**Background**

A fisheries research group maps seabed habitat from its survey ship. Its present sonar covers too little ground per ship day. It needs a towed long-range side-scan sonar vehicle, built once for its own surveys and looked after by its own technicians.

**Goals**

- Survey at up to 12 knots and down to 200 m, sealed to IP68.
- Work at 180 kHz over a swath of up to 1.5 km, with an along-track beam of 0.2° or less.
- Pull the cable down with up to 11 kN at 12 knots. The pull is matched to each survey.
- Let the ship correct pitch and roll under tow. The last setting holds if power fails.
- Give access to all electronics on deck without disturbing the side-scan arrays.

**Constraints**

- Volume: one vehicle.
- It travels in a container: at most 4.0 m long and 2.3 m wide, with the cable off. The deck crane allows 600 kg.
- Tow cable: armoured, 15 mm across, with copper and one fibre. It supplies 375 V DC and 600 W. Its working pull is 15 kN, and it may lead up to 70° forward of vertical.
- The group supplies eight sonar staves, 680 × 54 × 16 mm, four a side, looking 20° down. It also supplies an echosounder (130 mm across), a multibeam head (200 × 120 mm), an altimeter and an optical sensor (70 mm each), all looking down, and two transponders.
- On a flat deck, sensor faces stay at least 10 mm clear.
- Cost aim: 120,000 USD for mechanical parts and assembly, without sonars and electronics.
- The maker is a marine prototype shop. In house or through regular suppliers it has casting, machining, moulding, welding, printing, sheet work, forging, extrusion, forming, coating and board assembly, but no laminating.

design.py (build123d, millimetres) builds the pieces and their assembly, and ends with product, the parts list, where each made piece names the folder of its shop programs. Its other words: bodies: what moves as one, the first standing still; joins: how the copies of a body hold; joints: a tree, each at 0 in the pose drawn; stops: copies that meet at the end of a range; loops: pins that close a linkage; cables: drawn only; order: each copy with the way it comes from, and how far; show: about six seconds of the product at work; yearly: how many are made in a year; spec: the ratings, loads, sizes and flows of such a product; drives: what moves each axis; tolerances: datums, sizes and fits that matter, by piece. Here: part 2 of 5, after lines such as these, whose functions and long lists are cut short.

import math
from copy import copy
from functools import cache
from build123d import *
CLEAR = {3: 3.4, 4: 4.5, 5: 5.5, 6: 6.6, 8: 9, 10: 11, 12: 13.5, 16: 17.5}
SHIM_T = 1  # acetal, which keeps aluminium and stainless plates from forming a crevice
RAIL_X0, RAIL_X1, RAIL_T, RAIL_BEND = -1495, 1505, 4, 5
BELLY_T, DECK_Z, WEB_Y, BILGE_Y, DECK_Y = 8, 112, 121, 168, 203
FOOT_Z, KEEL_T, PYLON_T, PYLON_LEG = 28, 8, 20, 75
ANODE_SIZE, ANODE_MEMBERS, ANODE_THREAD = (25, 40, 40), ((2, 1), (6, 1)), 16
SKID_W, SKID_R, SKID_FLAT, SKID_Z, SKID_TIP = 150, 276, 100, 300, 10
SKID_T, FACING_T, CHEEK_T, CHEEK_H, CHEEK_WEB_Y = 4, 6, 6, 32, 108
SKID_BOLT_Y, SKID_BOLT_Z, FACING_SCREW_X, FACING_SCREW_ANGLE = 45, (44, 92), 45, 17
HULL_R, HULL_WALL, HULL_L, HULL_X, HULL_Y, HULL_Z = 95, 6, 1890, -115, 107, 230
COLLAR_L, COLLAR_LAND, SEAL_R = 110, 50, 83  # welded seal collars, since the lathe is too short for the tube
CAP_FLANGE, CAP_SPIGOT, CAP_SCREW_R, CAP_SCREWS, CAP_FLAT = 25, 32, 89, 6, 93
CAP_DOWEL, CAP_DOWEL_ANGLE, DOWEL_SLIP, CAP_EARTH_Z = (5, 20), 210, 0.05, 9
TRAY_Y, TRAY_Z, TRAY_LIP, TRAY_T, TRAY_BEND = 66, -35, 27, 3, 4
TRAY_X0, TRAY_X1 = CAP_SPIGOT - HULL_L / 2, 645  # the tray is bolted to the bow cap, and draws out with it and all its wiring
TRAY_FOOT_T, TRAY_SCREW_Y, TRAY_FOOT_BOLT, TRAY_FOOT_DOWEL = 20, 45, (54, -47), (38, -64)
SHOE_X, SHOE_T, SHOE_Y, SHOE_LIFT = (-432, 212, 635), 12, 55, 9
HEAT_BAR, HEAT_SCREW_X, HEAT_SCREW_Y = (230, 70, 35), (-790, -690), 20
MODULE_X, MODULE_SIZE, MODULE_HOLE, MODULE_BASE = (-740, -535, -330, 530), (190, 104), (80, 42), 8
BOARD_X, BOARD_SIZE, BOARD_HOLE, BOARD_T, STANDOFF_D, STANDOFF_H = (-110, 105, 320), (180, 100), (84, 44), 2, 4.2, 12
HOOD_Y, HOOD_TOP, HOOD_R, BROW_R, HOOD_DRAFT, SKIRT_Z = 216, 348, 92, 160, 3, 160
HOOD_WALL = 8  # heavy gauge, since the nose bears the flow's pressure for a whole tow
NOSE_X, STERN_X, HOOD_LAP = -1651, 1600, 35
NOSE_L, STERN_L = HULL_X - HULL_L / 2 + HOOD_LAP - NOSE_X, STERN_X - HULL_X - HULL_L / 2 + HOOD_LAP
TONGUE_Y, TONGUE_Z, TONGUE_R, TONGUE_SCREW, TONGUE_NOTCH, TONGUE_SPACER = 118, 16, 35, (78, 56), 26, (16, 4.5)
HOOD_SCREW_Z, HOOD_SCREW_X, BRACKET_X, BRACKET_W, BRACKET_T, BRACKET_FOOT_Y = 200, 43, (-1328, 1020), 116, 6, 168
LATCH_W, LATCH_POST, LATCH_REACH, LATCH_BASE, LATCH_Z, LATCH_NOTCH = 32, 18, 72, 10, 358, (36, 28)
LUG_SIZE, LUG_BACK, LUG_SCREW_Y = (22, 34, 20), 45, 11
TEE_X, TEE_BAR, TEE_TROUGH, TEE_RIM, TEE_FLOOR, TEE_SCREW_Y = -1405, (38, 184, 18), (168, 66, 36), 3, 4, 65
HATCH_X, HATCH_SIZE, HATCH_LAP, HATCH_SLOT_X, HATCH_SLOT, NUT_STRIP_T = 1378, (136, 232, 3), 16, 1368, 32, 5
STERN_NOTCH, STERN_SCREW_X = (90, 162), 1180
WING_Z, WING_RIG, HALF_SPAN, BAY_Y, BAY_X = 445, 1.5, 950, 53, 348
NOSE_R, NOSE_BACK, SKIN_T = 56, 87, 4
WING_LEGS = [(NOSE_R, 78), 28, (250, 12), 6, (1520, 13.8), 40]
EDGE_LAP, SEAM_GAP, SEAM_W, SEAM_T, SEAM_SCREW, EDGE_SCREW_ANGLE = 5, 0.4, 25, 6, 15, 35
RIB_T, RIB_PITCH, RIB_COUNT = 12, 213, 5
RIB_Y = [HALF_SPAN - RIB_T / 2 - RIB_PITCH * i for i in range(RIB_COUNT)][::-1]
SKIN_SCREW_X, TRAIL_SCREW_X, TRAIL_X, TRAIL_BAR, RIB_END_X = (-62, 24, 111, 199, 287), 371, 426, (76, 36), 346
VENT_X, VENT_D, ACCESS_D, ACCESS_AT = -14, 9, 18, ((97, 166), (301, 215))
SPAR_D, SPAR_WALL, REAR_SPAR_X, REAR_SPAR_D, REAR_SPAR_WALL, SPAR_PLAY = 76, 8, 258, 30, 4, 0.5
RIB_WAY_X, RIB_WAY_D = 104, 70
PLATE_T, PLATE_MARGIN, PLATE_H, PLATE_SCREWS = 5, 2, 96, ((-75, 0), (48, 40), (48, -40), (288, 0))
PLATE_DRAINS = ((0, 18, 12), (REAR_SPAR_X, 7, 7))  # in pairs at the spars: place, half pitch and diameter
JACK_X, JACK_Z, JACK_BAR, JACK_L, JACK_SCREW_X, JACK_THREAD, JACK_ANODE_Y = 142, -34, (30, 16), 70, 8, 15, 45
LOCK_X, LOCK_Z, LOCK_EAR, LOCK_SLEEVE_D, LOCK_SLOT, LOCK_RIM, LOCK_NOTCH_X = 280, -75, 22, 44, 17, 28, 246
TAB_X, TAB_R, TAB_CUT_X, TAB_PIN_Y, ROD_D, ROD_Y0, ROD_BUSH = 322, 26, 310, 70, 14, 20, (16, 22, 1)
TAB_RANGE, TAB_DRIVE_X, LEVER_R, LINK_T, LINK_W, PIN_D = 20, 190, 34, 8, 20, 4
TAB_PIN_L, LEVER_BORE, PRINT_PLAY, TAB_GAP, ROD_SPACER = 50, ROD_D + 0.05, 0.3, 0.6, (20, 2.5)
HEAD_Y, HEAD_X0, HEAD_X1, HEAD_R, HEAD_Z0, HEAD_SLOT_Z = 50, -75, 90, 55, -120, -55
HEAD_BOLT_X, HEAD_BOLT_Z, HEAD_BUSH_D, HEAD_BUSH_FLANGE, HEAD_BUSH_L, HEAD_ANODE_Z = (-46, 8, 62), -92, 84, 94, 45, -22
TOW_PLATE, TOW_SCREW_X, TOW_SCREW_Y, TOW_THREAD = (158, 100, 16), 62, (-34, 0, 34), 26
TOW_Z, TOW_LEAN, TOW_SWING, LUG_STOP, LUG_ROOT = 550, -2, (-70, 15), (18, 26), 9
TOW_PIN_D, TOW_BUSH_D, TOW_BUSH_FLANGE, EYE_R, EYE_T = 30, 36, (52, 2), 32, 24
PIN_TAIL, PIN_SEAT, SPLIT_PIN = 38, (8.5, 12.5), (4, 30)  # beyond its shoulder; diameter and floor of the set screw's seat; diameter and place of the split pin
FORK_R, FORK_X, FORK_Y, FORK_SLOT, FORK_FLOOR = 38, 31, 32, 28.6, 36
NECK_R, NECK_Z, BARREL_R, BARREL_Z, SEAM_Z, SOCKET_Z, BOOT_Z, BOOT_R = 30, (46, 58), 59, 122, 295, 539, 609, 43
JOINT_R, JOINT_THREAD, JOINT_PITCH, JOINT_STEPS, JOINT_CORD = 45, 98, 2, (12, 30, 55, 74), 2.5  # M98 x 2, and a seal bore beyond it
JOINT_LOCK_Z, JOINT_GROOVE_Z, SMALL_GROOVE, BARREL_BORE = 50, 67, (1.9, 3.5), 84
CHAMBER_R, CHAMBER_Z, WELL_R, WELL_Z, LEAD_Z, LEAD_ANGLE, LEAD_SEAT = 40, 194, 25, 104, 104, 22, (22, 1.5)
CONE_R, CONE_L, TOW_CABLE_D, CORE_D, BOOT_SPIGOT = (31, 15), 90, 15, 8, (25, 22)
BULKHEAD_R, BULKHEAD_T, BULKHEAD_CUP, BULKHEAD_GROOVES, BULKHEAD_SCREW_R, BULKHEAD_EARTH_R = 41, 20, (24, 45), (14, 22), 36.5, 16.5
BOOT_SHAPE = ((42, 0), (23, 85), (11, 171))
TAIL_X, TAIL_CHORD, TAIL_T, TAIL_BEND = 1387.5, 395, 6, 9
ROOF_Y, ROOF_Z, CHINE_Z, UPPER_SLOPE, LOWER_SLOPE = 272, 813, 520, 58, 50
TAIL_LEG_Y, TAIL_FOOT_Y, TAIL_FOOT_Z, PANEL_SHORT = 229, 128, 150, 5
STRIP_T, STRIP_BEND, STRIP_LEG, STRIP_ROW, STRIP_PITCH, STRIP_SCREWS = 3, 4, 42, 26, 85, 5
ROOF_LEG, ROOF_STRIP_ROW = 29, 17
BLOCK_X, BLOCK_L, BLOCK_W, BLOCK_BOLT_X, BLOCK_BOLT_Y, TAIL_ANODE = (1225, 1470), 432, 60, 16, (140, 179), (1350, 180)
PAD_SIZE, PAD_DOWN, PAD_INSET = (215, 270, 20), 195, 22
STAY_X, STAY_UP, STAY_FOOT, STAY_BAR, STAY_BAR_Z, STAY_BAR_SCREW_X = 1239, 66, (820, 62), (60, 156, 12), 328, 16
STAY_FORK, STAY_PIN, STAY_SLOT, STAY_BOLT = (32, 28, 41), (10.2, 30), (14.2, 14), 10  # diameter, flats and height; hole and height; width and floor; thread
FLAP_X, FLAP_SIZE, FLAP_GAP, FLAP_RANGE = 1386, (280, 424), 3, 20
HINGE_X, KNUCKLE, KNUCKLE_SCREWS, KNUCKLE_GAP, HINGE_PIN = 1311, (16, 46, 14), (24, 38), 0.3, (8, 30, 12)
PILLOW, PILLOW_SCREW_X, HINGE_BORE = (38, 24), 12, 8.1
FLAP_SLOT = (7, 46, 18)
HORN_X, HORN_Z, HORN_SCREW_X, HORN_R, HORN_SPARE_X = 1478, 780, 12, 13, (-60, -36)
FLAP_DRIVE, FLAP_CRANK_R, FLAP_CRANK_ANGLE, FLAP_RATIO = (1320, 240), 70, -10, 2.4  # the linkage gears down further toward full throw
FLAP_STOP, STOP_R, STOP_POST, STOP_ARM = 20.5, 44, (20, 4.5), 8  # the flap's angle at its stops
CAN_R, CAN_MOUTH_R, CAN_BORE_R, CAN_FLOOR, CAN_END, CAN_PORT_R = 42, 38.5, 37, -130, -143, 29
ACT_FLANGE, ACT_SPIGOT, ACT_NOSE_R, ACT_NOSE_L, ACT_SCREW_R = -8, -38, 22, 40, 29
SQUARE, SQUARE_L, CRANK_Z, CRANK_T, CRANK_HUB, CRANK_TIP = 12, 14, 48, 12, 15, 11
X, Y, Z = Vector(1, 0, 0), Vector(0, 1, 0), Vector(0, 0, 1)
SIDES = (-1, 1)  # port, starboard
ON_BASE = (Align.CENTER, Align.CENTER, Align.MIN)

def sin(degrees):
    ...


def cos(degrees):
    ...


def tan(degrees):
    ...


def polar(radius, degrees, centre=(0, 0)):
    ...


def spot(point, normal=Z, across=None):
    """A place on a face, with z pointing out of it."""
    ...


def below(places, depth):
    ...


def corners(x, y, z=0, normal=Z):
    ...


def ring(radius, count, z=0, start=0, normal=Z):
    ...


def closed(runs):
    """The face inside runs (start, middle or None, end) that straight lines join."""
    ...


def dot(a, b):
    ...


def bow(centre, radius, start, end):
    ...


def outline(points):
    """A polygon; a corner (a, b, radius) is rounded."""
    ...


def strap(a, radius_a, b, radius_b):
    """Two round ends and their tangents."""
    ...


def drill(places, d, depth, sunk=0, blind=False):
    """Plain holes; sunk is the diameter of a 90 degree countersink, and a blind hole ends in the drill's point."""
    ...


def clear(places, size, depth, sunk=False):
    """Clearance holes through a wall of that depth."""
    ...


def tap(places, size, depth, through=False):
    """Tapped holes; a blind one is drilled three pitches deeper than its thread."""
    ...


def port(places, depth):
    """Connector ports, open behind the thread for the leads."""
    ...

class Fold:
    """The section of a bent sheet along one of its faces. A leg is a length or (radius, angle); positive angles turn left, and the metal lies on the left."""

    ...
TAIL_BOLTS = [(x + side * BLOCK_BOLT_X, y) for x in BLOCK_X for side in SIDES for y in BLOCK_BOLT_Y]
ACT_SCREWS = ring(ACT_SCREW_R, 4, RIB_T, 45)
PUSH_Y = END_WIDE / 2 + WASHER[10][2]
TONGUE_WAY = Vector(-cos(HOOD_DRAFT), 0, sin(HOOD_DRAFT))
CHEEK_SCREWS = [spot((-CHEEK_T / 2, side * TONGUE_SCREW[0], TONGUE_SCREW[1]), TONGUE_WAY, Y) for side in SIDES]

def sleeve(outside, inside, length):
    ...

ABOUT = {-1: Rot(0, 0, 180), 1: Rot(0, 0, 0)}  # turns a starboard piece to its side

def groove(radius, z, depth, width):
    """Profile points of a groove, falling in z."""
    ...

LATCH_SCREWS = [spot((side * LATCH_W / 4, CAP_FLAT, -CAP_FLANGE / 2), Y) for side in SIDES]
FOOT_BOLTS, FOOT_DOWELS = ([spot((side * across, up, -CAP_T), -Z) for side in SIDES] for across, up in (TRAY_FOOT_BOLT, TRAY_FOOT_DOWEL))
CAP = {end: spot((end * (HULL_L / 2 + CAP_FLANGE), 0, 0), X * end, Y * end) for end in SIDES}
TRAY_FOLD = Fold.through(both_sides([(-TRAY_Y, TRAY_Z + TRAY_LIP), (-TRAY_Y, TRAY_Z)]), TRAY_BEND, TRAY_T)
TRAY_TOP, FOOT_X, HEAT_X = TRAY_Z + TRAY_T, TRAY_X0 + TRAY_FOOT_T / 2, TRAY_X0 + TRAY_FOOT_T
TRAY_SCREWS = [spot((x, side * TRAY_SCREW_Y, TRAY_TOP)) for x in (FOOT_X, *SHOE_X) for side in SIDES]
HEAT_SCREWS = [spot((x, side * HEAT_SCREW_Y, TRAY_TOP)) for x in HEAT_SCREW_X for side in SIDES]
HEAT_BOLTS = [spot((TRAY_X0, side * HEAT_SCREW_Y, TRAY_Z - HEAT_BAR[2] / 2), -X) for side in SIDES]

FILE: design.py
def make_electronics_tray():
    with BuildPart() as tray:
        extrude(TRAY_FOLD.face(offset=TRAY_X0 + 1), TRAY_X1 - TRAY_X0 - 1, X)
        clear(TRAY_SCREWS, 5, TRAY_T)
        clear(HEAT_SCREWS, 4, TRAY_T, sunk=True)
        clear([Pos(x, 0, 0) * place for x in MODULE_X for place in corners(*MODULE_HOLE, TRAY_TOP)], 4, TRAY_T)
        drill([Pos(x, 0, 0) * place for x in BOARD_X for place in corners(*BOARD_HOLE, TRAY_TOP)], STANDOFF_D, TRAY_T + 1)
    return tray.part


def make_tray_foot():
    """Dowelled and bolted on the bow cap: it is the datum of the attitude sensor, and leads the tray's heat to the sea."""
    radius = SEAL_R - 1
    rise = math.degrees(math.asin(-TRAY_Z / radius))
    with BuildPart() as foot:
        with BuildSketch(Plane.YZ.offset(TRAY_X0)):
            add(closed([bow((0, 0), radius, 180 + rise, 360 - rise)]))
        extrude(amount=TRAY_FOOT_T)
        tap(below(TRAY_SCREWS[:2], TRAY_T), 5, 11)
        clear([CAP[-1] * place for place in below(FOOT_BOLTS, -TRAY_FOOT_T)], 6, TRAY_FOOT_T)
        drill([CAP[-1] * place for place in below(FOOT_DOWELS, -TRAY_FOOT_T)], CAP_DOWEL[0] + DOWEL_SLIP, TRAY_FOOT_T + 1)
        clear(HEAT_BOLTS, 6, TRAY_FOOT_T, sunk=True)
    return foot.part


def make_heat_bar():
    """Lies under the DC converter, with heat paste on both faces, and takes its loss to the foot."""
    with BuildPart() as bar:
        with Locations((HEAT_X, 0, TRAY_Z)):
            Box(*HEAT_BAR, align=(Align.MIN, Align.CENTER, Align.MAX))
        tap(below(HEAT_SCREWS, TRAY_T), 4, 11)
        tap(below(HEAT_BOLTS, TRAY_FOOT_T), 6, 17)
    return bar.part


def make_tray_shoe():
    """Bears the tray on the tube's bore, and slides through the collar when the tray is lifted."""
    radius = HULL_R - HULL_WALL - 0.2
    spread = math.degrees(math.asin(SHOE_Y / radius))
    with BuildPart() as shoe:
        with BuildSketch(Plane.YZ):
            add(closed([bow((0, 0), radius, 270 - spread, 270 + spread), dot(SHOE_Y, TRAY_Z), dot(-SHOE_Y, TRAY_Z)]))
        extrude(amount=SHOE_T / 2, both=True)
        tap([spot((0, side * TRAY_SCREW_Y, TRAY_Z)) for side in SIDES], 5, 15)
    return shoe.part


def bare_board():
    with BuildPart() as board:
        with BuildSketch():
            Rectangle(*BOARD_SIZE)
            with GridLocations(2 * BOARD_HOLE[0], 2 * BOARD_HOLE[1], 2, 2):
                Circle(1.6, mode=Mode.SUBTRACT)
        extrude(amount=BOARD_T)
    return board.part


def make_power_board():
    return bare_board()


def make_transmit_board():
    return bare_board()


def make_control_board():
    return bare_board()


def make_receiver_board():
    return bare_board()


# ================================================================ Fairings; x runs from the closed end to the open one
NOSE, STERN = Pos(NOSE_X, 0, 0), Pos(STERN_X, 0, 0) * Rot(0, 0, 180)


def hood(length, inset=0, bottom=0):
    """The fairings' body, or with an inset the room inside it."""
    grow = (SKIRT_Z - bottom) * tan(HOOD_DRAFT) - inset / cos(HOOD_DRAFT)
    with BuildPart() as body:
        with BuildSketch(Plane.XY.offset(bottom)):
            with Locations((-grow, 0)):
                Rectangle(length + HOOD_Y, 2 * (HOOD_Y + grow), align=(Align.MIN, Align.CENTER))
        extrude(amount=HOOD_TOP - inset - bottom, taper=HOOD_DRAFT)
        fillet(body.edges().filter_by(Axis.Y).group_by(Axis.Z)[-1].sort_by(Axis.X)[0], BROW_R - inset)
        fillet([edge for edge in body.edges() if edge.center().Z > bottom + 1 and edge.center().X < length and abs(edge.center().Y) > 1], HOOD_R - inset)
        split(bisect_by=Plane.YZ.offset(length), keep=Keep.BOTTOM)
    return body.part


def hood_side(x, side):
    return spot((x, side * (HOOD_Y - (HOOD_SCREW_Z - SKIRT_Z) * tan(HOOD_DRAFT)), HOOD_SCREW_Z), (0, side * cos(HOOD_DRAFT), sin(HOOD_DRAFT)))


def hood_screws(x):
    return [hood_side(x + end * HOOD_SCREW_X, side) for side in SIDES for end in SIDES]


def lug_screws(length):
    return [spot((length - LUG_BACK, side * HULL_Y + end * LUG_SCREW_Y, HOOD_TOP - HOOD_WALL), -Z) for side in SIDES for end in SIDES]


def fairing(length, bottom, bracket_x):
    """The shell with its latch notches and screw holes."""
    with BuildPart() as shell:
        add(hood(length, bottom=bottom))
        add(hood(length + 10, HOOD_WALL, bottom - 10), mode=Mode.SUBTRACT)
        with BuildSketch(Plane.XY.offset(HOOD_TOP)):
            with Locations(*[(length, side * HULL_Y) for side in SIDES]):
                RectangleRounded(2 * LATCH_NOTCH[1], LATCH_NOTCH[0], 7)
        extrude(amount=2 * HOOD_WALL, both=True, mode=Mode.SUBTRACT)
        clear(hood_screws(bracket_x), 6, HOOD_WALL)
        clear(lug_screws(length), 5, HOOD_WALL)
    return shell.part


TROUGH_X = (TEE_BAR[0] + TEE_TROUGH[0]) / 2
TEE_SCREWS = [spot((0, side * TEE_SCREW_Y, -HOOD_WALL), -Z) for side in SIDES]
TEE = Pos(TEE_X - NOSE_X, 0, HOOD_TOP)
BOW_CHEEK = Pos(RAIL_X0 - SKID_W + CHEEK_T / 2, 0, 0)
TONGUE_GAP = (BOW_CHEEK * CHEEK_SCREWS[0]).position.dot(-TONGUE_WAY) - Vector(NOSE_X, 0, SKIRT_Z).dot(-TONGUE_WAY) - HOOD_WALL
TONGUE_SCREWS = [NOSE.inverse() * BOW_CHEEK * place for place in below(CHEEK_SCREWS, -TONGUE_GAP - HOOD_WALL)]


def make_nose_fairing():
    with BuildPart() as nose:
        add(fairing(NOSE_L, TONGUE_Z, BRACKET_X[0] - NOSE_X))
        with BuildSketch(Plane.YZ.offset(-HOOD_R)):
            for side in SIDES:
                add(outline([(side * TONGUE_Y, 0), (side * 2 * HOOD_Y, 0), (side * 2 * HOOD_Y, SKIRT_Z), (side * TONGUE_Y, SKIRT_Z, TONGUE_R)]))
            with Locations(*[(side * SKID_BOLT_Y, TONGUE_Z) for side in SIDES]):
                SlotCenterToCenter(2 * (SKID_BOLT_Z[0] - TONGUE_Z), TONGUE_NOTCH, rotation=90)
        extrude(amount=NOSE_L + 2 * HOOD_R, mode=Mode.SUBTRACT)
        with BuildSketch(Plane(TEE)):
            with Locations((TROUGH_X, 0)):
                RectangleRounded(TEE_TROUGH[0] + 1, TEE_TROUGH[1] + 1, 8.5)
        extrude(amount=2 * HOOD_WALL, both=True, mode=Mode.SUBTRACT)
        clear([TEE * place for place in TEE_SCREWS], 5, HOOD_WALL)
        clear(TONGUE_SCREWS, 6, HOOD_WALL)
    return nose.part


HATCH = Pos(STERN_X - HATCH_X, 0, HOOD_TOP)
HATCH_SCREW_X, HATCH_SCREW_Y = (size / 2 - HATCH_LAP for size in HATCH_SIZE[:2])
HATCH_SCREWS = corners(HATCH_SCREW_X, HATCH_SCREW_Y, HATCH_SIZE[2])
STERN_SCREWS = [spot((STERN_X - STERN_SCREW_X, side * HATCH_SCREW_X, HOOD_TOP)) for side in SIDES]
NUT_STRIPS = [*(HATCH * Pos(0, side * HATCH_SCREW_Y, -HOOD_WALL) for side in SIDES), Pos(STERN_X - STERN_SCREW_X, 0, HOOD_TOP - HOOD_WALL) * Rot(0, 0, 90)]


def make_aft_fairing():
    with BuildPart() as stern:
        add(fairing(STERN_L, SKIRT_Z, STERN_X - BRACKET_X[1]))
        with BuildSketch(Plane.XY.offset(HOOD_TOP)):
            with Locations((STERN_L, 0)):
                RectangleRounded(2 * STERN_NOTCH[0], STERN_NOTCH[1], 20)
            with Locations((HATCH.position.X, 0)):
                RectangleRounded(HATCH_SIZE[0] - HATCH_LAP, HATCH_SIZE[1] - 4 * HATCH_LAP, 10)
        extrude(amount=2 * HOOD_WALL, both=True, mode=Mode.SUBTRACT)
        clear([HATCH * place for place in below(HATCH_SCREWS, HATCH_SIZE[2])] + STERN_SCREWS, 5, HOOD_WALL)
    return stern.part


def make_nut_strip():
    """Bonded under the aft fairing, so that the screws in its top come out from outside"""
    with BuildPart() as strip:
        with BuildSketch():
            SlotCenterToCenter(2 * HATCH_SCREW_X, HATCH_LAP)
        extrude(amount=-NUT_STRIP_T)
        tap([spot((side * HATCH_SCREW_X, 0, 0)) for side in SIDES], 5, NUT_STRIP_T, through=True)
    return strip.part


def make_nose_fitting():
    """The black T on the nose: a bar, and a trough let into the fairing behind it."""
    length, width, depth = TEE_TROUGH
    with BuildPart() as tee:
        with BuildSketch():
            RectangleRounded(*TEE_BAR[:2], 10)
        extrude(amount=TEE_BAR[2])
        with BuildSketch():
            half = [(0, width / 2 + TEE_RIM + 9), (TEE_BAR[0] / 2, width / 2 + TEE_RIM + 9), (TEE_BAR[0] / 2, width / 2 + TEE_RIM, 9), (TROUGH_X + length / 2 + TEE_RIM, width / 2 + TEE_RIM, 8)]
            add(outline([*half, *((x, -y, *radius) for x, y, *radius in half[::-1])]))
        extrude(amount=TEE_RIM)
        with BuildSketch():
            with Locations((TROUGH_X, 0)):
                RectangleRounded(length, width, 8)
        extrude(amount=-depth)
        with BuildSketch(Plane.XY.offset(TEE_RIM)):
            with Locations((TROUGH_X, 0)):
                RectangleRounded(length - 10, width - 10, 7)
        extrude(amount=TEE_FLOOR - TEE_RIM - depth, mode=Mode.SUBTRACT)
        tap(below(TEE_SCREWS, HOOD_WALL), 5, 12.5)
    return tee.part


def make_stern_hatch():
    """The black cover on the aft fairing, through which the flap's pushrod rises; its slot is open aft, so it draws off the rod."""
    with BuildPart() as hatch:
        with BuildSketch():
            RectangleRounded(*HATCH_SIZE[:2], 12)
            add(strap((HATCH_X - HATCH_SLOT_X, 0), HATCH_SLOT / 2, (-HATCH_SIZE[0], 0), HATCH_SLOT / 2), mode=Mode.SUBTRACT)
        extrude(amount=HATCH_SIZE[2])
        clear(HATCH_SCREWS, 5, HATCH_SIZE[2])
    return hatch.part


def hood_inside_y(z):
    return HOOD_Y - HOOD_WALL / cos(HOOD_DRAFT) - (z - SKIRT_Z) * tan(HOOD_DRAFT)


BRACKET_FOLD = Fold.through([(BRACKET_FOOT_Y, DECK_Z), *((hood_inside_y(z), z) for z in (DECK_Z, HOOD_SCREW_Z + 10))], 2 * BRACKET_T, BRACKET_T)


def make_fairing_bracket():
    with BuildPart() as bracket:
        extrude(BRACKET_FOLD.face(), BRACKET_W / 2, X, both=True)
        tap(below(hood_screws(0)[2:], HOOD_WALL), 6, BRACKET_T, through=True)
    return bracket.part


LATCH_TOP = CAP_FLAT + LATCH_BASE
LATCH_BOLT = spot((0, LATCH_Z - HULL_Z, -CAP_FLANGE / 2 - LATCH_REACH), -Z)


def make_latch_post():
    """Screwed on an end cap, in whose axes it is drawn; it reaches back over the housing to the fairing's edge."""
    back, top, over = LATCH_BOLT.position.Z, LATCH_BOLT.position.Y + 10, HULL_R + 0.5
    with BuildPart() as post:
        with BuildSketch(Plane.YZ):
            add(outline([(CAP_FLAT, -2), (LATCH_TOP, -2), (LATCH_TOP, back + LATCH_POST, 6.5), (top, back + LATCH_POST, 3), (top, back, 3), (over, back),
                         (over, -CAP_FLANGE, 6.5), (CAP_FLAT, 6 - CAP_FLANGE)]))
        extrude(amount=LATCH_W / 2, both=True)
        clear(below(LATCH_SCREWS, -LATCH_BASE), 5, LATCH_BASE, sunk=True)
        clear([LATCH_BOLT], 8, LATCH_POST)
    return post.part


def make_latch_lug():
    with BuildPart() as lug:
        with BuildSketch():
            RectangleRounded(*LUG_SIZE[:2], 3)
        extrude(amount=LUG_SIZE[2])
        tap([spot((LUG_SIZE[0] / 2, 0, LATCH_Z - HOOD_TOP), X)], 8, LUG_SIZE[0], through=True)
        tap([spot((0, side * LUG_SCREW_Y, 0), -Z) for side in SIDES], 5, 10)
    return lug.part


def make_tongue_spacer():
    """Between the nose's sloping tongue and the bow skid"""
    d, wall = TONGUE_SPACER
    with BuildPart() as spacer:
        add(sleeve(d, d - 2 * wall, 2 * TONGUE_GAP))
        split(bisect_by=Plane((0, 0, TONGUE_GAP), z_dir=(0, sin(HOOD_DRAFT), cos(HOOD_DRAFT))), keep=Keep.BOTTOM)
    return spacer.part


# ================================================================ Wing
WING = Pos(0, 0, WING_Z) * Rot(0, WING_RIG, 0)
OVER = {-1: Rot(180, 0, 0), 1: Rot(0, 0, 0)}  # turns a piece over about the chord
WING_FOLD = Fold(Plane.XZ, (-NOSE_BACK - NOSE_R, 0), -90, WING_LEGS, SKIN_T)  # the lower surface
NOSE_END = WING_FOLD.legs[1][0]
SKIN_START = NOSE_END + EDGE_LAP + SEAM_GAP
EDGE_FOLD = Fold(Plane.XZ, tuple(a * b for a, b in zip(WING_FOLD.at(NOSE_END + EDGE_LAP), (1, -1))), 270 - WING_LEGS[0][1], [EDGE_LAP, (NOSE_R, 2 * WING_LEGS[0][1]), EDGE_LAP], SKIN_T)
TAB_Y0, TAB_Y1, ROOT_FACE = RIB_Y[-2] + RIB_T / 2, RIB_Y[-1] - RIB_T / 2, RIB_Y[0] + RIB_T / 2
PANEL_L = HALF_SPAN - BAY_Y


def on_wing(s, y, depth=0):
    return WING_FOLD.spot(s, -y, depth)


def rib_screws(y, depth=0, skip_last=False):
    return [on_wing(WING_FOLD.where(x), y, depth) for x in SKIN_SCREW_X[:len(SKIN_SCREW_X) - skip_last]]


def edge_screws(y, depth=0):
    return [EDGE_FOLD.spot(EDGE_FOLD.length / 2 + side * NOSE_R * math.radians(EDGE_SCREW_ANGLE), -y, depth) for side in SIDES]


SEAM_SCREW_Y = [y + RIB_PITCH * third / 3 for y in RIB_Y[:-1] for third in (1, 2)]
TRAIL_SCREW_Y = [side * min(y, TAB_Y0 - 16) for y in RIB_Y[:-1] for side in SIDES]
TRAIL_SCREWS = [on_wing(WING_FOLD.where(TRAIL_SCREW_X), y) for y in TRAIL_SCREW_Y]


def skin_screws(lower):
    places = [on_wing(NOSE_END + SEAM_SCREW, side * y) for y in SEAM_SCREW_Y for side in SIDES]
    return places + [place for y in RIB_Y for side in SIDES for place in rib_screws(side * y, skip_last=lower and y == RIB_Y[0])]


def wing_skin(lower):
    """One sheet from tip to tip, drawn as the lower one, cut back at the centre bay and at the tabs."""
    bay, tab, lock = (WING_FOLD.where(x) for x in (BAY_X, TAB_CUT_X, LOCK_NOTCH_X))
    cuts = [(0, BAY_Y, 0, bay), (TAB_Y0, HALF_SPAN, tab, WING_FOLD.length)] + lower * [(BAY_Y, ROOT_FACE + 1, lock, bay)]
    with BuildPart() as skin:
        extrude(WING_FOLD.face(SKIN_START), HALF_SPAN, Y, both=True)
        for y0, y1, s0, s1 in cuts:
            reach = closed(WING_FOLD.runs(s0, s1, -1) + [run[::-1] for run in WING_FOLD.runs(s0, s1, SKIN_T + 1)[::-1]])
            for side in SIDES:
                extrude(Plane.XZ.offset(side * y0) * reach, y1 - y0, -Y * side, mode=Mode.SUBTRACT)
        clear(skin_screws(lower) + TRAIL_SCREWS, 5, SKIN_T, sunk=True)
        drill([on_wing(WING_FOLD.where(VENT_X), side * (y + RIB_PITCH / 2)) for y in RIB_Y[:-1] for side in SIDES], VENT_D, SKIN_T + 1)
        if not lower:
            drill([on_wing(WING_FOLD.where(x), y) for x, y in ACCESS_AT], ACCESS_D, SKIN_T + 1)
    return skin.part


def make_upper_skin():
    return wing_skin(False)


def make_lower_skin():
    return wing_skin(True)


def make_leading_edge():
    with BuildPart() as edge:
        extrude(EDGE_FOLD.face(offset=-BAY_Y), PANEL_L, Y)
        clear([place for y in RIB_Y for place in edge_screws(y)], 5, SKIN_T, sunk=True)
    return edge.part


SPARS = ((0, SPAR_D), (REAR_SPAR_X, REAR_SPAR_D))


def jack_screws(y, side=1):
    return [spot((JACK_X + end * JACK_SCREW_X, side * y, JACK_Z), Y * side) for end in SIDES]

def wing_rib(root=False, tip=False):
    end = WING_FOLD.where(RIB_END_X)
    notch = [NOSE_END + SEAM_SCREW + side * (SEAM_W / 2 + 0.2) for side in SIDES]
    lower = WING_FOLD.runs(0, notch[0], SKIN_T) + WING_FOLD.runs(*notch, SKIN_T + SEAM_T) + WING_FOLD.runs(notch[1], end, SKIN_T)
    upper = [tuple(point and (point[0], -point[1]) for point in run[::-1]) for run in lower[::-1]]
    with BuildPart() as rib:
        with BuildSketch(Plane.XZ):
            add(closed(lower + upper))
            if root:
                add(strap((LOCK_X, LOCK_Z), LOCK_EAR, (LOCK_X, -5), LOCK_EAR + 2))
            for x, d in (*SPARS, (TAB_DRIVE_X, 2 * ACT_NOSE_R if root else 2 * CAN_R - 30), (RIB_WAY_X, RIB_WAY_D)):
                with Locations((x, 0)):
                    Circle((d + SPAR_PLAY) / 2, mode=Mode.SUBTRACT)
        extrude(amount=RIB_T / 2, both=True)
        drill([spot((TAB_X, RIB_T / 2, 0), Y)], ROD_BUSH[0], RIB_T + 1)
        tap(rib_screws(0, SKIN_T, root) + [OVER[-1] * place for place in rib_screws(0, SKIN_T)] + edge_screws(0, SKIN_T), 5, 10)
        tap([spot((x, 0, d / 2 - 2), -Z) for x, d in SPARS], 6, NOSE_R, through=True)
        if root:
            clear([spot((LOCK_X, RIB_T / 2, LOCK_Z), Y)], 16, RIB_T)
            clear(jack_screws(RIB_T / 2), 6, RIB_T)
            clear([spot((TAB_DRIVE_X, RIB_T / 2, 0), -Y, X) * place for place in ACT_SCREWS], 6, RIB_T)
        if tip:
            tap([spot((x, RIB_T / 2, z), Y) for x, z in PLATE_SCREWS], 6, RIB_T, through=True)
    return rib.part


def make_root_rib():
    return wing_rib(root=True)


def make_wing_rib():
    return wing_rib()


def make_tip_rib():
    return wing_rib(tip=True)


JACK_TOP = JACK_Z + JACK_BAR[1] / 2
JACK_HOLE, JACK_ANODES = spot((JACK_X, 0, JACK_TOP)), [spot((JACK_X, side * JACK_ANODE_Y, JACK_TOP)) for side in SIDES]
JACK_ENDS = [place for side in SIDES for place in jack_screws(ROOT_FACE - RIB_T, side)]


def make_jack_bar():
    """Joins the root ribs. Its screw lifts the wing by 0.6 degrees a turn and holds it while the lock bolt is slack; it also carries the wing's anodes"""
    with BuildPart() as bar:
        with Locations((JACK_X, 0, JACK_Z)):
            Box(JACK_BAR[0], 2 * (ROOT_FACE - RIB_T), JACK_BAR[1])
        tap([JACK_HOLE], 10, JACK_BAR[1], through=True)
        clear(JACK_ANODES, 10, JACK_BAR[1])
        tap(JACK_ENDS, 6, JACK_THREAD)
    return bar.part


REAR_SPAR_L = HALF_SPAN - RIB_Y[0] + RIB_T / 2


def make_main_spar():
    return sleeve(SPAR_D, SPAR_D - 2 * SPAR_WALL, 2 * HALF_SPAN - 1)


def make_rear_spar():
    return sleeve(REAR_SPAR_D, REAR_SPAR_D - 2 * REAR_SPAR_WALL, REAR_SPAR_L - 0.5)


def make_seam_strip():
    """Backs the seam between leading edge and skin"""
    middle = (BAY_Y + HALF_SPAN) / 2
    with BuildPart() as strip:
        Box(PANEL_L, SEAM_W, SEAM_T, align=(Align.CENTER, Align.CENTER, Align.MAX))
        tap([spot((y - middle, 0, 0)) for y in SEAM_SCREW_Y], 5, SEAM_T, through=True)
    return strip.part


TRAIL_SLOPE = WING_FOLD.heading(WING_FOLD.length)
TRAIL_H = -WING_FOLD.at(WING_FOLD.length)[1] - (TRAIL_X - WING_FOLD.at(WING_FOLD.length)[0]) * tan(TRAIL_SLOPE)


def make_trailing_edge():
    """A wedge whose tongue lies between the skins."""
    step = WING_FOLD.length + SEAM_GAP
    x, z = WING_FOLD.at(step, SKIN_T)
    front = TRAIL_X - TRAIL_BAR[0]
    lower = [(front, z - (x - front) * tan(TRAIL_SLOPE)), (x, z), WING_FOLD.at(step), (TRAIL_X, -TRAIL_H)]
    with BuildPart() as edge:
        with BuildSketch(Plane.XZ):
            Polygon(*lower, *((x, -z) for x, z in lower[::-1]), align=None)
        extrude(amount=TAB_Y0, both=True)
        tap([OVER[side] * place for side in SIDES for place in below(TRAIL_SCREWS, SKIN_T)], 5, 7.5)
    return edge.part


def make_end_plate():
    nose = WING_FOLD.runs(0, WING_FOLD.legs[3][0], -PLATE_MARGIN)
    upper = [tuple(point and (point[0], -point[1]) for point in run[::-1]) for run in nose[::-1]]
    with BuildPart() as plate:
        with BuildSketch(Plane.XZ):
            add(closed([*nose, dot(TRAIL_X, -PLATE_H), dot(TRAIL_X, PLATE_H), *upper]))
            fillet([corner for corner in vertices() if corner.X > TRAIL_X - 1], 3)
            with Locations(*PLATE_SCREWS):
                Circle(CLEAR[6] / 2, mode=Mode.SUBTRACT)
            for x, z, d in PLATE_DRAINS:
                with Locations((x, z), (x, -z)):
                    Circle(d / 2, mode=Mode.SUBTRACT)
        extrude(amount=PLATE_T / 2, both=True)
    return plate.part


TAB_L = TAB_Y1 - TAB_Y0 - 2 * (ROD_BUSH[2] + TAB_GAP)
TAB_MID = (TAB_Y0 + TAB_Y1) / 2


def make_roll_tab():
    with BuildPart() as tab:
        with BuildSketch(Plane.XZ):
            add(strap((0, 0), TAB_R, (TRAIL_X - TAB_X - TRAIL_H, 0), TRAIL_H))
            Circle((ROD_D + PRINT_PLAY) / 2, mode=Mode.SUBTRACT)
        extrude(amount=TAB_L / 2, both=True)
        drill([spot((0, side * TAB_PIN_Y, TAB_R)) for side in SIDES], PIN_D + PRINT_PLAY, 2 * TAB_R + 1)
    return tab.part


CRANK_Y = ROOT_FACE - CRANK_Z - CRANK_T / 2
ROD_L = HALF_SPAN - 2 - ROD_Y0


def make_torque_rod():
    with BuildPart() as rod:
        Cylinder(ROD_D / 2, ROD_L, align=ON_BASE)
        drill([spot((0, ROD_D / 2, TAB_MID + side * TAB_PIN_Y - ROD_Y0), Y) for side in SIDES], PIN_D, ROD_D + 1)
        drill([spot((ROD_D / 2, 0, CRANK_Y - ROD_Y0), X)], PIN_D, ROD_D + 1)
    return rod.part


ROD_SPACER_L = ROOT_FACE - RIB_T - ROD_BUSH[2] - TAB_GAP - CRANK_Y - CRANK_T / 2


def make_rod_spacer():
    """Keeps the root rib's bush in its seat"""
    d, wall = ROD_SPACER
    return sleeve(d, d - 2 * wall, ROD_SPACER_L)


def arm(length, hub=CRANK_HUB):
    with BuildPart() as blank:
        extrude(strap((0, 0), hub, (length, 0), CRANK_TIP), CRANK_T / 2, Z, both=True)
    return blank.part


def make_tab_lever():
    with BuildPart() as lever:
        add(arm(LEVER_R, ROD_D))
        drill([spot((0, 0, CRANK_T / 2))], LEVER_BORE, CRANK_T + 1)
        drill([spot((0, ROD_D, 0), Y)], PIN_D, 2 * ROD_D + 1)
        tap([spot((LEVER_R, 0, CRANK_T / 2))], 6, CRANK_T, through=True)
    return lever.part


def crank(length, thread, tail=0):
    with BuildPart() as piece:
        add(arm(length))
        if tail:
            extrude(strap((0, 0), STOP_ARM, (-tail, 0), STOP_ARM), CRANK_T / 2, Z, both=True)
        Box(SQUARE, SQUARE, CRANK_T, mode=Mode.SUBTRACT)
        tap([spot((length, 0, CRANK_T / 2))], thread, CRANK_T, through=True)
    return piece.part


def make_tab_crank():
    return crank(LEVER_R, 6)


def make_flap_crank():
    """Its tail swings between the two stop posts."""
    return crank(FLAP_CRANK_R, STAY_BOLT, STOP_R)


LINK_L, LINK_BUSH_D = TAB_X - TAB_DRIVE_X, 10


def make_tab_link():
    with BuildPart() as link:
        with BuildSketch():
            SlotCenterToCenter(LINK_L, LINK_W)
        extrude(amount=LINK_T)
        drill([spot((side * LINK_L / 2, 0, LINK_T)) for side in SIDES], LINK_BUSH_D, LINK_T + 1)
    return link.part


def tube_profile(outside, inside, length, edge=0.5):
    r, bore = outside / 2, inside / 2
    return [(r - edge, 0), (r, -edge), (r, edge - length), (r - edge, -length)], [(bore + edge, 0), (bore, -edge), (bore, -length)]


def turned(outside, inside=()):
    """A round piece from its outer and inner profile, both running the same way in z."""
    with BuildPart() as piece:
        with BuildSketch(Plane.XZ):
            Polygon(*outside, *inside[::-1], align=None)
        revolve(axis=Axis.Z)
    return piece.part


LOCK_SLEEVE_L = RIB_Y[0] - RIB_T / 2 - PYLON_T / 2
LOCK_SLEEVE = tube_profile(LOCK_SLEEVE_D, 16.5, LOCK_SLEEVE_L)


def make_lock_sleeve():
    return turned(*LOCK_SLEEVE)


# ================================================================ Tow head, pivot and termination
PLATE_Z = WING_Z + HEAD_R + SHIM_T
TOW_SCREWS = [spot((side * TOW_SCREW_X, y, 0)) for side in SIDES for y in TOW_SCREW_Y]
HEAD_ANODE = spot((HEAD_X1, 0, HEAD_ANODE_Z), X, Y)
HEAD_SLOT, HEAD_SLOT_FLOOR = PYLON_T + 2 * SHIM_T + 0.1, HEAD_SLOT_Z - 0.5


def make_tow_head():
    """The black block in the wing's centre bay: the spar turns in it and the pylon stands in its slot."""
    with BuildPart() as head:
        with BuildSketch(Plane.XZ):
            add(closed([bow((-NOSE_BACK, 0), HEAD_R, 90, 270), bow((-NOSE_BACK, -HEAD_R - HEAD_X0 - NOSE_BACK), HEAD_X0 + NOSE_BACK, 90, 0),
                        dot(HEAD_X0, HEAD_Z0), dot(HEAD_X1, HEAD_Z0), dot(HEAD_X1, HEAD_R)]))
            Circle(HEAD_BUSH_D / 2, mode=Mode.SUBTRACT)
        extrude(amount=HEAD_Y, both=True)
        with Locations((0, 0, HEAD_SLOT_FLOOR)):
            Box(3 * HEAD_X1, HEAD_SLOT, -HEAD_Z0, align=(Align.CENTER, Align.CENTER, Align.MAX), mode=Mode.SUBTRACT)
        clear([spot((x, HEAD_Y, HEAD_BOLT_Z), Y) for x in HEAD_BOLT_X], 16, 2 * HEAD_Y)
        tap([Pos(0, 0, HEAD_R) * place for place in TOW_SCREWS], 12, TOW_THREAD)
        tap([HEAD_ANODE], 10, ANODE_THREAD + 2)
    return head.part


def flanged_bush(flange_d, flange_l, seat_d, seat_l, bore):
    """Outer and inner profile; z = 0 is the flange's seat."""
    r, end = seat_d / 2, -seat_l
    outside = [(flange_d / 2 - 0.4, flange_l), (flange_d / 2, flange_l - 0.4), (flange_d / 2, 0), (r, 0), (r, end + 1), (r - 0.4, end)]
    return outside, [(bore / 2 + 0.5, flange_l), (bore / 2, flange_l - 0.5), (bore / 2, end)]


SPAR_BUSH = flanged_bush(HEAD_BUSH_FLANGE, RIB_Y[0] - RIB_T / 2 - HEAD_Y - 0.2, HEAD_BUSH_D + 0.09, HEAD_BUSH_L, SPAR_D + SPAR_PLAY)
PIN_BUSH = flanged_bush(*TOW_BUSH_FLANGE, TOW_BUSH_D + 0.09, FORK_Y - FORK_SLOT / 2 - 0.2, TOW_PIN_D + 0.2)


def make_spar_bush():
    return turned(*SPAR_BUSH)


def make_pin_bush():
    return turned(*PIN_BUSH)


def make_head_shim():
    with BuildPart() as shim:
        with BuildSketch(Plane.XZ):
            add(outline([(HEAD_X0, HEAD_Z0), (HEAD_X1, HEAD_Z0), (HEAD_X1, HEAD_SLOT_Z - 2), (HEAD_X0, HEAD_SLOT_Z - 2)]))
            with Locations(*[(x, HEAD_BOLT_Z) for x in HEAD_BOLT_X]):
                Circle(CLEAR[16] / 2, mode=Mode.SUBTRACT)
        extrude(amount=SHIM_T / 2, both=True)
    return shim.part


def make_plate_shim():
    with BuildPart() as shim:
        Box(*TOW_PLATE[:2], SHIM_T, align=(Align.CENTER, Align.CENTER, Align.MAX))
        clear(TOW_SCREWS, 12, SHIM_T)
    return shim.part


def make_tow_plate():
    """Its lug has two shoulders, on which the floor of the fork's slot stops, and a set screw that locks the pin."""
    length, width, t = TOW_PLATE
    pin = (0, TOW_Z - PLATE_Z)
    ahead, astern = (90 - angle for angle in TOW_SWING)
    front = [polar(along, ahead + 90, polar(FORK_FLOOR, ahead, pin)) for along in LUG_STOP]
    rear = [polar(along, astern - 90, polar(FORK_FLOOR, astern, pin)) for along in LUG_STOP[::-1]]
    tangent = math.degrees(math.acos(EYE_R / math.hypot(FORK_FLOOR, LUG_STOP[0])) - math.atan2(LUG_STOP[0], FORK_FLOOR))
    x0, x1 = front[1][0], rear[0][0]
    with BuildPart() as plate:
        with BuildSketch(Plane.XZ):
            add(closed([bow((x1 + LUG_ROOT, t + LUG_ROOT), LUG_ROOT, 270, 180), *(dot(*point) for point in rear), bow(pin, EYE_R, astern + tangent, ahead - tangent),
                        *(dot(*point) for point in front), bow((x0 - LUG_ROOT, t + LUG_ROOT), LUG_ROOT, 0, -90)]))
        extrude(amount=EYE_T / 2, both=True)
        Box(length, width, t, align=ON_BASE)
        drill([spot((0, EYE_T / 2, pin[1]), Y)], TOW_PIN_D, EYE_T + 1)
        tap([spot((x1, 0, pin[1]), X)], 8, x1, through=True)
        clear(below(TOW_SCREWS, -t), 12, t)
    return plate.part


PIN_GRIP, PIN_FIT_R = 2 * FORK_Y + 1, TOW_PIN_D / 2 - 0.02
PIN_PROFILE = [(0, 12), (19, 12), (21, 10), (21, 0), (PIN_FIT_R, 0), (PIN_FIT_R, 1 - PIN_GRIP), (PIN_FIT_R - 1, -PIN_GRIP), (10, -PIN_GRIP),
               *groove(10, -PIN_GRIP - 5, 1.8, 5), (10, 2 - PIN_GRIP - PIN_TAIL), (8, -PIN_GRIP - PIN_TAIL), (0, -PIN_GRIP - PIN_TAIL)]
PIN_SEAT_AT, SPLIT_PIN_AT = spot((PIN_SEAT[1], 0, -PIN_GRIP / 2), X), spot((0, 0, -PIN_GRIP - SPLIT_PIN[1]), Z, X)


def make_tow_pin():
    """Best made of duplex steel, which the shop lacks"""
    with BuildPart() as pin:
        add(turned(PIN_PROFILE))
        with BuildSketch():
            Circle(22)
            RegularPolygon(18, 6, major_radius=False, mode=Mode.SUBTRACT)
        extrude(amount=12, mode=Mode.SUBTRACT)
        drill(below([PIN_SEAT_AT], -5), PIN_SEAT[0], 5)
        drill([SPLIT_PIN_AT * spot((10, 0, 0), X)], SPLIT_PIN[0], 21)
    return pin.part


JOINT_FIT_R, JOINT_RELIEF_R, JOINT_MINOR_R = JOINT_R - 0.03, JOINT_THREAD / 2 - 2, JOINT_THREAD / 2 - 0.55 * JOINT_PITCH


def joint_spigot(shoulder, way):
    """Relief, thread, the set screw's land and the seal's land that enter the barrel. The O-ring comes last, so that no hole passes it by."""
    relief, thread, land, end = JOINT_STEPS
    r = JOINT_THREAD / 2
    points = [(BARREL_R, -0.8), (BARREL_R - 0.8, 0), (r, 0), *groove(r, (relief + 1) / 2, r - JOINT_RELIEF_R, relief - 1)[::-1], (r, thread - 2), (JOINT_RELIEF_R, thread),
              (JOINT_RELIEF_R, land), (JOINT_FIT_R, land), *groove(JOINT_FIT_R, JOINT_GROOVE_Z, *SMALL_GROOVE)[::-1], (JOINT_FIT_R, end - 1.5), (JOINT_FIT_R - 1.5, end)]
    return [(radius, shoulder + way * z) for radius, z in points]


CLEVIS_TOP = SEAM_Z + JOINT_STEPS[-1]
CLEVIS_OUTSIDE = [(0, -FORK_X), (FORK_R, -FORK_X), (FORK_R, FORK_FLOOR + 2), (NECK_R, NECK_Z[0] + 6), (NECK_R, NECK_Z[1]), (BARREL_R, BARREL_Z), *joint_spigot(SEAM_Z, 1)]
CLEVIS_INSIDE = [(0, WELL_Z), (WELL_R, WELL_Z), (WELL_R, CHAMBER_Z - 20), (CHAMBER_R, CHAMBER_Z), (CHAMBER_R, CLEVIS_TOP)]
CONE_SLOPE = math.degrees(math.atan2(BARREL_R - NECK_R, BARREL_Z - NECK_Z[1]))
LEAD_PORTS = [Rot(0, 0, side * LEAD_ANGLE) * spot((NECK_R + (LEAD_Z - NECK_Z[1]) * tan(CONE_SLOPE), 0, LEAD_Z), (cos(CONE_SLOPE), 0, -sin(CONE_SLOPE))) * Pos(0, 0, -LEAD_SEAT[1]) for side in SIDES]
LEAD_PORT_DEEP = 33


def make_clevis():
    """The termination's lower body: fork, neck and the chamber for the splices and the fibre's free loop."""
    with BuildPart() as clevis:
        add(turned(CLEVIS_OUTSIDE, CLEVIS_INSIDE))
        with BuildSketch(Plane.XZ):
            with Locations((0, -FORK_R)):
                Rectangle(3 * FORK_R, FORK_R + NECK_Z[1], align=(Align.CENTER, Align.MIN))
            add(strap((0, 0), FORK_X, (0, 2 * NECK_Z[1]), FORK_X), mode=Mode.SUBTRACT)
        extrude(amount=FORK_R + 1, both=True, mode=Mode.SUBTRACT)
        with BuildSketch(Plane.YZ):
            with Locations(*[(side * (FORK_Y + 5), 0) for side in SIDES]):
                Rectangle(10, 2 * NECK_Z[1])
            Rectangle(FORK_SLOT, 2 * FORK_FLOOR)
        extrude(amount=FORK_R + 1, both=True, mode=Mode.SUBTRACT)
        drill([spot((0, FORK_Y, 0), Y)], TOW_BUSH_D, 2 * FORK_Y + 1)
        drill(below(LEAD_PORTS, -5), LEAD_SEAT[0], 5)
        port(LEAD_PORTS, LEAD_PORT_DEEP)
    return clevis.part


BARREL_L = SOCKET_Z - SEAM_Z
BARREL_THREAD, BARREL_SEAT = JOINT_STEPS[1] + 4, JOINT_STEPS[2] + 2
BARREL_MOUTH = [(JOINT_THREAD / 2 + 1.5, 0), (JOINT_THREAD / 2, 1.5), (JOINT_THREAD / 2, BARREL_THREAD), (JOINT_MINOR_R, BARREL_THREAD),
                (JOINT_MINOR_R, BARREL_SEAT), (JOINT_R + 1.2, BARREL_SEAT), (JOINT_R, BARREL_SEAT + 3.3), (JOINT_R, JOINT_STEPS[-1] + 3), (BARREL_BORE / 2, JOINT_STEPS[-1] + 6)]
BARREL_LOCKS = [spot((0, side * BARREL_R, z), Y * side) for side, z in zip(SIDES, (JOINT_LOCK_Z, BARREL_L - JOINT_LOCK_Z))]


def make_barrel():
    with BuildPart() as barrel:
        add(turned([(BARREL_R - 0.5, BARREL_L), (BARREL_R, BARREL_L - 0.5), (BARREL_R, 0.5), (BARREL_R - 0.5, 0)],
                   [*((r, BARREL_L - z) for r, z in BARREL_MOUTH), *BARREL_MOUTH[::-1]]))
        tap(BARREL_LOCKS, 6, BARREL_R - JOINT_MINOR_R, through=True)
    return barrel.part


SOCKET_END, SOCKET_TOP = SOCKET_Z - JOINT_STEPS[-1], BOOT_Z + BOOT_SPIGOT[1]
SOCKET_OUTSIDE = [(BOOT_SPIGOT[0] - 1, SOCKET_TOP), (BOOT_SPIGOT[0], SOCKET_TOP - 1), (BOOT_SPIGOT[0], BOOT_Z), (BOOT_R, BOOT_Z), *joint_spigot(SOCKET_Z, -1)]
CONE_Z = SOCKET_END + BULKHEAD_CUP[1]
SOCKET_INSIDE = [(8, SOCKET_TOP), (8, CONE_Z + CONE_L), (CONE_R[1], CONE_Z + CONE_L), (CONE_R[0], CONE_Z), (CONE_R[0], SOCKET_END + 2.5), (CONE_R[0] + 0.9, SOCKET_END)]
BULKHEAD_BACK, BULKHEAD_FIT_R = SOCKET_END - BULKHEAD_T, CONE_R[0] - 0.03
BULKHEAD_OUTSIDE = [(BULKHEAD_FIT_R - 1, CONE_Z), (BULKHEAD_FIT_R, CONE_Z - 1), *(point for z in BULKHEAD_GROOVES[::-1] for point in groove(BULKHEAD_FIT_R, SOCKET_END + z, *SMALL_GROOVE)),
                    (BULKHEAD_FIT_R, SOCKET_END), (BULKHEAD_R, SOCKET_END), (BULKHEAD_R, BULKHEAD_BACK + 0.5), (BULKHEAD_R - 0.5, BULKHEAD_BACK), (0, BULKHEAD_BACK)]
BULKHEAD_INSIDE = [(BULKHEAD_CUP[0], CONE_Z), (BULKHEAD_CUP[0], SOCKET_END), (0, SOCKET_END)]
BULKHEAD_SCREWS = ring(BULKHEAD_SCREW_R, 6, BULKHEAD_BACK, 0, -Z)
ARMOUR_EARTH, CORE_EARTH = spot((BULKHEAD_EARTH_R, 0, SOCKET_END), Z, Y), spot((-BULKHEAD_EARTH_R, 0, BULKHEAD_BACK), -Z, -Y)


def make_armour_socket():
    """The cable's armour is spread in its cone and potted; the bore under the cone takes the bulkhead."""
    with BuildPart() as socket:
        add(turned(SOCKET_OUTSIDE, SOCKET_INSIDE))
        tap(below(BULKHEAD_SCREWS, BULKHEAD_T), 5, 12)
    return socket.part


def make_socket_bulkhead():
    """Parts the wet armour from the dry chamber, and backs the resin cone with its rim. The core passes it in a penetrator, the earth through its metal"""
    with BuildPart() as bulkhead:
        add(turned(BULKHEAD_OUTSIDE, BULKHEAD_INSIDE))
        port([spot((0, 0, SOCKET_END))], BULKHEAD_T + 1)
        clear(BULKHEAD_SCREWS, 5, BULKHEAD_T)
        tap([ARMOUR_EARTH, CORE_EARTH], 6, 11)
    return bulkhead.part


BOOT_L = BOOT_SHAPE[-1][1]
BOOT_INSIDE = [(TOW_CABLE_D / 2, BOOT_L), (TOW_CABLE_D / 2 + 1.5, BOOT_SPIGOT[1] + 0.2), (BOOT_SPIGOT[0] + 0.05, BOOT_SPIGOT[1] + 0.2), (BOOT_SPIGOT[0] + 0.25, 0)]


def make_bend_boot():
    with BuildPart() as boot:
        with BuildSketch(Plane.XZ):
            add(closed([BOOT_SHAPE, *(dot(*point) for point in BOOT_INSIDE)]))
        revolve(axis=Axis.Z)
    return boot.part


# ================================================================ Ring tail; corner points (y, z) of the starboard half's outer face
EAVE = (ROOF_Y, ROOF_Z)
CHINE = (ROOF_Y + (ROOF_Z - CHINE_Z) / tan(UPPER_SLOPE), CHINE_Z)
KNEE = (TAIL_LEG_Y, CHINE_Z - (CHINE[0] - TAIL_LEG_Y) * tan(LOWER_SLOPE))
UPPER_L = math.dist(EAVE, CHINE)
STRIP_X = [STRIP_PITCH * (i - (STRIP_SCREWS - 1) / 2) for i in range(STRIP_SCREWS)]
LOWER_FOLD = Fold.through([(TAIL_FOOT_Y, TAIL_FOOT_Z), (TAIL_LEG_Y, TAIL_FOOT_Z), KNEE, polar(-PANEL_SHORT, LOWER_SLOPE, CHINE)], TAIL_BEND, TAIL_T)
UPPER_PANEL = spot((0, *CHINE), (0, sin(UPPER_SLOPE), cos(UPPER_SLOPE)), -X)  # y runs up the slope from the chine
LOWER_PANEL = spot((0, *CHINE), (0, sin(LOWER_SLOPE), -cos(LOWER_SLOPE)), X)  # y runs down the slope from the chine
EAVE_FOLD = Fold.through([(ROOF_Y - ROOF_LEG, ROOF_Z), EAVE, polar(STRIP_LEG, -UPPER_SLOPE, EAVE)], STRIP_BEND, STRIP_T)
CHINE_FOLD = Fold.through([polar(-STRIP_LEG, -UPPER_SLOPE, CHINE), CHINE, polar(-STRIP_LEG, LOWER_SLOPE, CHINE)], STRIP_BEND, STRIP_T)
HALF_CORNER = (UPPER_SLOPE + LOWER_SLOPE) / 2
INNER_CHINE = polar(TAIL_T / sin(HALF_CORNER), 180 + LOWER_SLOPE - HALF_CORNER, CHINE)
INNER_FOLD = Fold.through([polar(4 - STRIP_LEG, LOWER_SLOPE, INNER_CHINE), INNER_CHINE, polar(4 - STRIP_LEG, -UPPER_SLOPE, INNER_CHINE)], STRIP_BEND, STRIP_T)


def screw_row(face, y):
    return [face * Pos(x, y, 0) for x in STRIP_X]


ROOF_ROW, EAVE_ROW = screw_row(Pos(0, 0, ROOF_Z), ROOF_Y - ROOF_STRIP_ROW), screw_row(UPPER_PANEL, UPPER_L - STRIP_ROW)
UPPER_ROW, LOWER_ROW = screw_row(UPPER_PANEL, STRIP_ROW), screw_row(LOWER_PANEL, STRIP_ROW)
STAY_HOLES = [UPPER_PANEL * Pos(x, STAY_UP, 0) for x in (TAIL_X - STAY_X, 0, STAY_X - TAIL_X)]
PAD = LOWER_PANEL * Pos(0, PAD_DOWN, 0)
PAD_SCREWS = corners(PAD_SIZE[0] / 2 - PAD_INSET, PAD_SIZE[1] / 2 - PAD_INSET, 0, -Z)
TAIL_ANODE_AT = spot((TAIL_ANODE[0] - TAIL_X, TAIL_ANODE[1], TAIL_FOOT_Z), -Z)


@cache
def make_starboard_lower_panel():
    with BuildPart() as panel:
        extrude(LOWER_FOLD.face(), TAIL_CHORD / 2, X, both=True)
        clear(LOWER_ROW + [PAD * Pos(place.position) for place in PAD_SCREWS], 6, TAIL_T)
        clear([spot((x - TAIL_X, y, TAIL_FOOT_Z), -Z) for x, y in TAIL_BOLTS], 8, TAIL_T)
        clear([TAIL_ANODE_AT], 10, TAIL_T)
    return panel.part


def make_port_lower_panel():
    with BuildPart() as panel:
        add(make_starboard_lower_panel().mirror(Plane.XZ))
    return panel.part


def make_upper_panel():
    """Drawn flat, with its outer face on z = 0."""
    with BuildPart() as panel:
        with BuildSketch():
            with Locations((0, UPPER_L / 2)):
                Rectangle(TAIL_CHORD, UPPER_L - 2 * PANEL_SHORT)
        extrude(amount=-TAIL_T)
        clear([UPPER_PANEL.inverse() * place for place in UPPER_ROW + EAVE_ROW], 6, TAIL_T)
        clear([UPPER_PANEL.inverse() * place for place in STAY_HOLES], STAY_BOLT, TAIL_T)
    return panel.part


def corner_strip(fold, rows):
    with BuildPart() as strip:
        extrude(fold.face(), TAIL_CHORD / 2, X, both=True)
        clear(rows, 6, STRIP_T)
    return strip.part


def make_eave_strip():
    return corner_strip(EAVE_FOLD, below(ROOF_ROW + EAVE_ROW, -STRIP_T))


def make_chine_strip():
    return corner_strip(CHINE_FOLD, below(UPPER_ROW + LOWER_ROW, -STRIP_T))


def make_inner_strip():
    return corner_strip(INNER_FOLD, below(UPPER_ROW + LOWER_ROW, TAIL_T))


FLAP_Y = FLAP_SIZE[1] / 2
HINGE = Pos(HINGE_X - TAIL_X, 0, ROOF_Z)
KNUCKLE_HOLES = [spot((0, FLAP_Y - y, 0), -Z) for y in KNUCKLE_SCREWS]
PILLOW_HOLES = [spot((side * PILLOW_SCREW_X, FLAP_Y + KNUCKLE_GAP + PILLOW[1] / 2, 0), -Z) for side in SIDES]
HORN_Y = PUSH_Y + CRANK_T / 2
HORN_SCREWS = [spot((HORN_X - TAIL_X + side * HORN_SCREW_X, -HORN_Y, ROOF_Z)) for side in SIDES]


def under_roof(holes):
    return [HINGE * ABOUT[side] * place for side in SIDES for place in below(holes, -TAIL_T)]


def make_tail_roof():
    with BuildPart() as roof:
        with BuildSketch(Plane.XY.offset(ROOF_Z)):
            Rectangle(TAIL_CHORD, 2 * (ROOF_Y - PANEL_SHORT))
            with Locations((FLAP_X - TAIL_X, 0)):
                RectangleRounded(*(size + 2 * FLAP_GAP for size in FLAP_SIZE), 8, mode=Mode.SUBTRACT)
            SlotOverall(2 * (FLAP_Y + FLAP_SLOT[2]), FLAP_SLOT[0], rotation=90, mode=Mode.SUBTRACT)
        extrude(amount=-TAIL_T)
        clear([ABOUT[side] * place for side in SIDES for place in ROOF_ROW], 6, TAIL_T)
        clear(under_roof(PILLOW_HOLES), 5, TAIL_T)
    return roof.part


def make_tail_flap():
    with BuildPart() as flap:
        with BuildSketch(Plane.XY.offset(ROOF_Z)):
            with Locations((FLAP_X - TAIL_X, 0)):
                RectangleRounded(*FLAP_SIZE, 5)
            with Locations(*[(0, side * FLAP_Y) for side in SIDES]):
                SlotOverall(2 * FLAP_SLOT[1], FLAP_SLOT[0], rotation=90, mode=Mode.SUBTRACT)
        extrude(amount=-TAIL_T)
        clear(under_roof(KNUCKLE_HOLES), 5, TAIL_T)
        clear(HORN_SCREWS + [spot((HORN_X - TAIL_X + x, -HORN_Y, ROOF_Z)) for x in HORN_SPARE_X], 6, TAIL_T)
    return flap.part


def make_flap_knuckle():
    with BuildPart() as knuckle:
        with BuildSketch():
            with Locations((0, FLAP_Y - KNUCKLE[1] / 2)):
                RectangleRounded(*KNUCKLE[:2], 2)
        extrude(amount=KNUCKLE[2])
        drill([spot((0, FLAP_Y, KNUCKLE[2] / 2), Y)], HINGE_PIN[0], HINGE_PIN[2] + 2, blind=True)
        tap(KNUCKLE_HOLES, 5, KNUCKLE[2], through=True)
    return knuckle.part


def make_hinge_block():
    with BuildPart() as block:
        with BuildSketch():
            with Locations((0, FLAP_Y + KNUCKLE_GAP + PILLOW[1] / 2)):
                RectangleRounded(*PILLOW, 4)
        extrude(amount=KNUCKLE[2])
        drill([spot((0, FLAP_Y + KNUCKLE_GAP, KNUCKLE[2] / 2), -Y)], HINGE_BORE, PILLOW[1] + 1)
        tap(PILLOW_HOLES, 5, KNUCKLE[2], through=True)
    return block.part


HORN_H = ROOF_Z - TAIL_T - HORN_Z


def make_flap_horn():
    half = HORN_SCREW_X + 10
    with BuildPart() as horn:
        with BuildSketch(Plane.XZ):
            add(outline([(half, HORN_H), (-half, HORN_H), (-half, 8, 4), (0, -HORN_R - 4, HORN_R), (half, 8, 4)]))
        extrude(amount=CRANK_T / 2, both=True)
        tap([spot((side * HORN_SCREW_X, 0, HORN_H)) for side in SIDES], 6, 12)
        tap([spot((0, CRANK_T / 2, 0), Y)], STAY_BOLT, CRANK_T, through=True)
    return horn.part


def make_tail_pad():
    """The raised black pad on each lower panel."""
    with BuildPart() as pad:
        with BuildSketch():
            RectangleRounded(*PAD_SIZE[:2], 8)
        extrude(amount=PAD_SIZE[2])
        tap(PAD_SCREWS, 6, 14.5)
    return pad.part


def make_tail_block():
    """A bearer across both rails: it lifts the tail over the stern skid, and spares the rails' flanges the moment of its feet."""
    with BuildPart() as block:
        with BuildSketch():
            RectangleRounded(BLOCK_W, BLOCK_L, 10)
        extrude(amount=TAIL_FOOT_Z - DECK_Z)
        clear([place for y in BLOCK_BOLT_Y for place in corners(BLOCK_BOLT_X, y, 0, -Z)], 8, TAIL_FOOT_Z - DECK_Z)
    return block.part


STAY_FORK_R = STAY_FORK[0] / 2
STAY_FORK_PROFILE = [(0, STAY_FORK[2]), (STAY_FORK_R - 2, STAY_FORK[2]), (STAY_FORK_R, STAY_FORK[2] - 2), (STAY_FORK_R, 0.5), (STAY_FORK_R - 0.5, 0), (0, 0)]
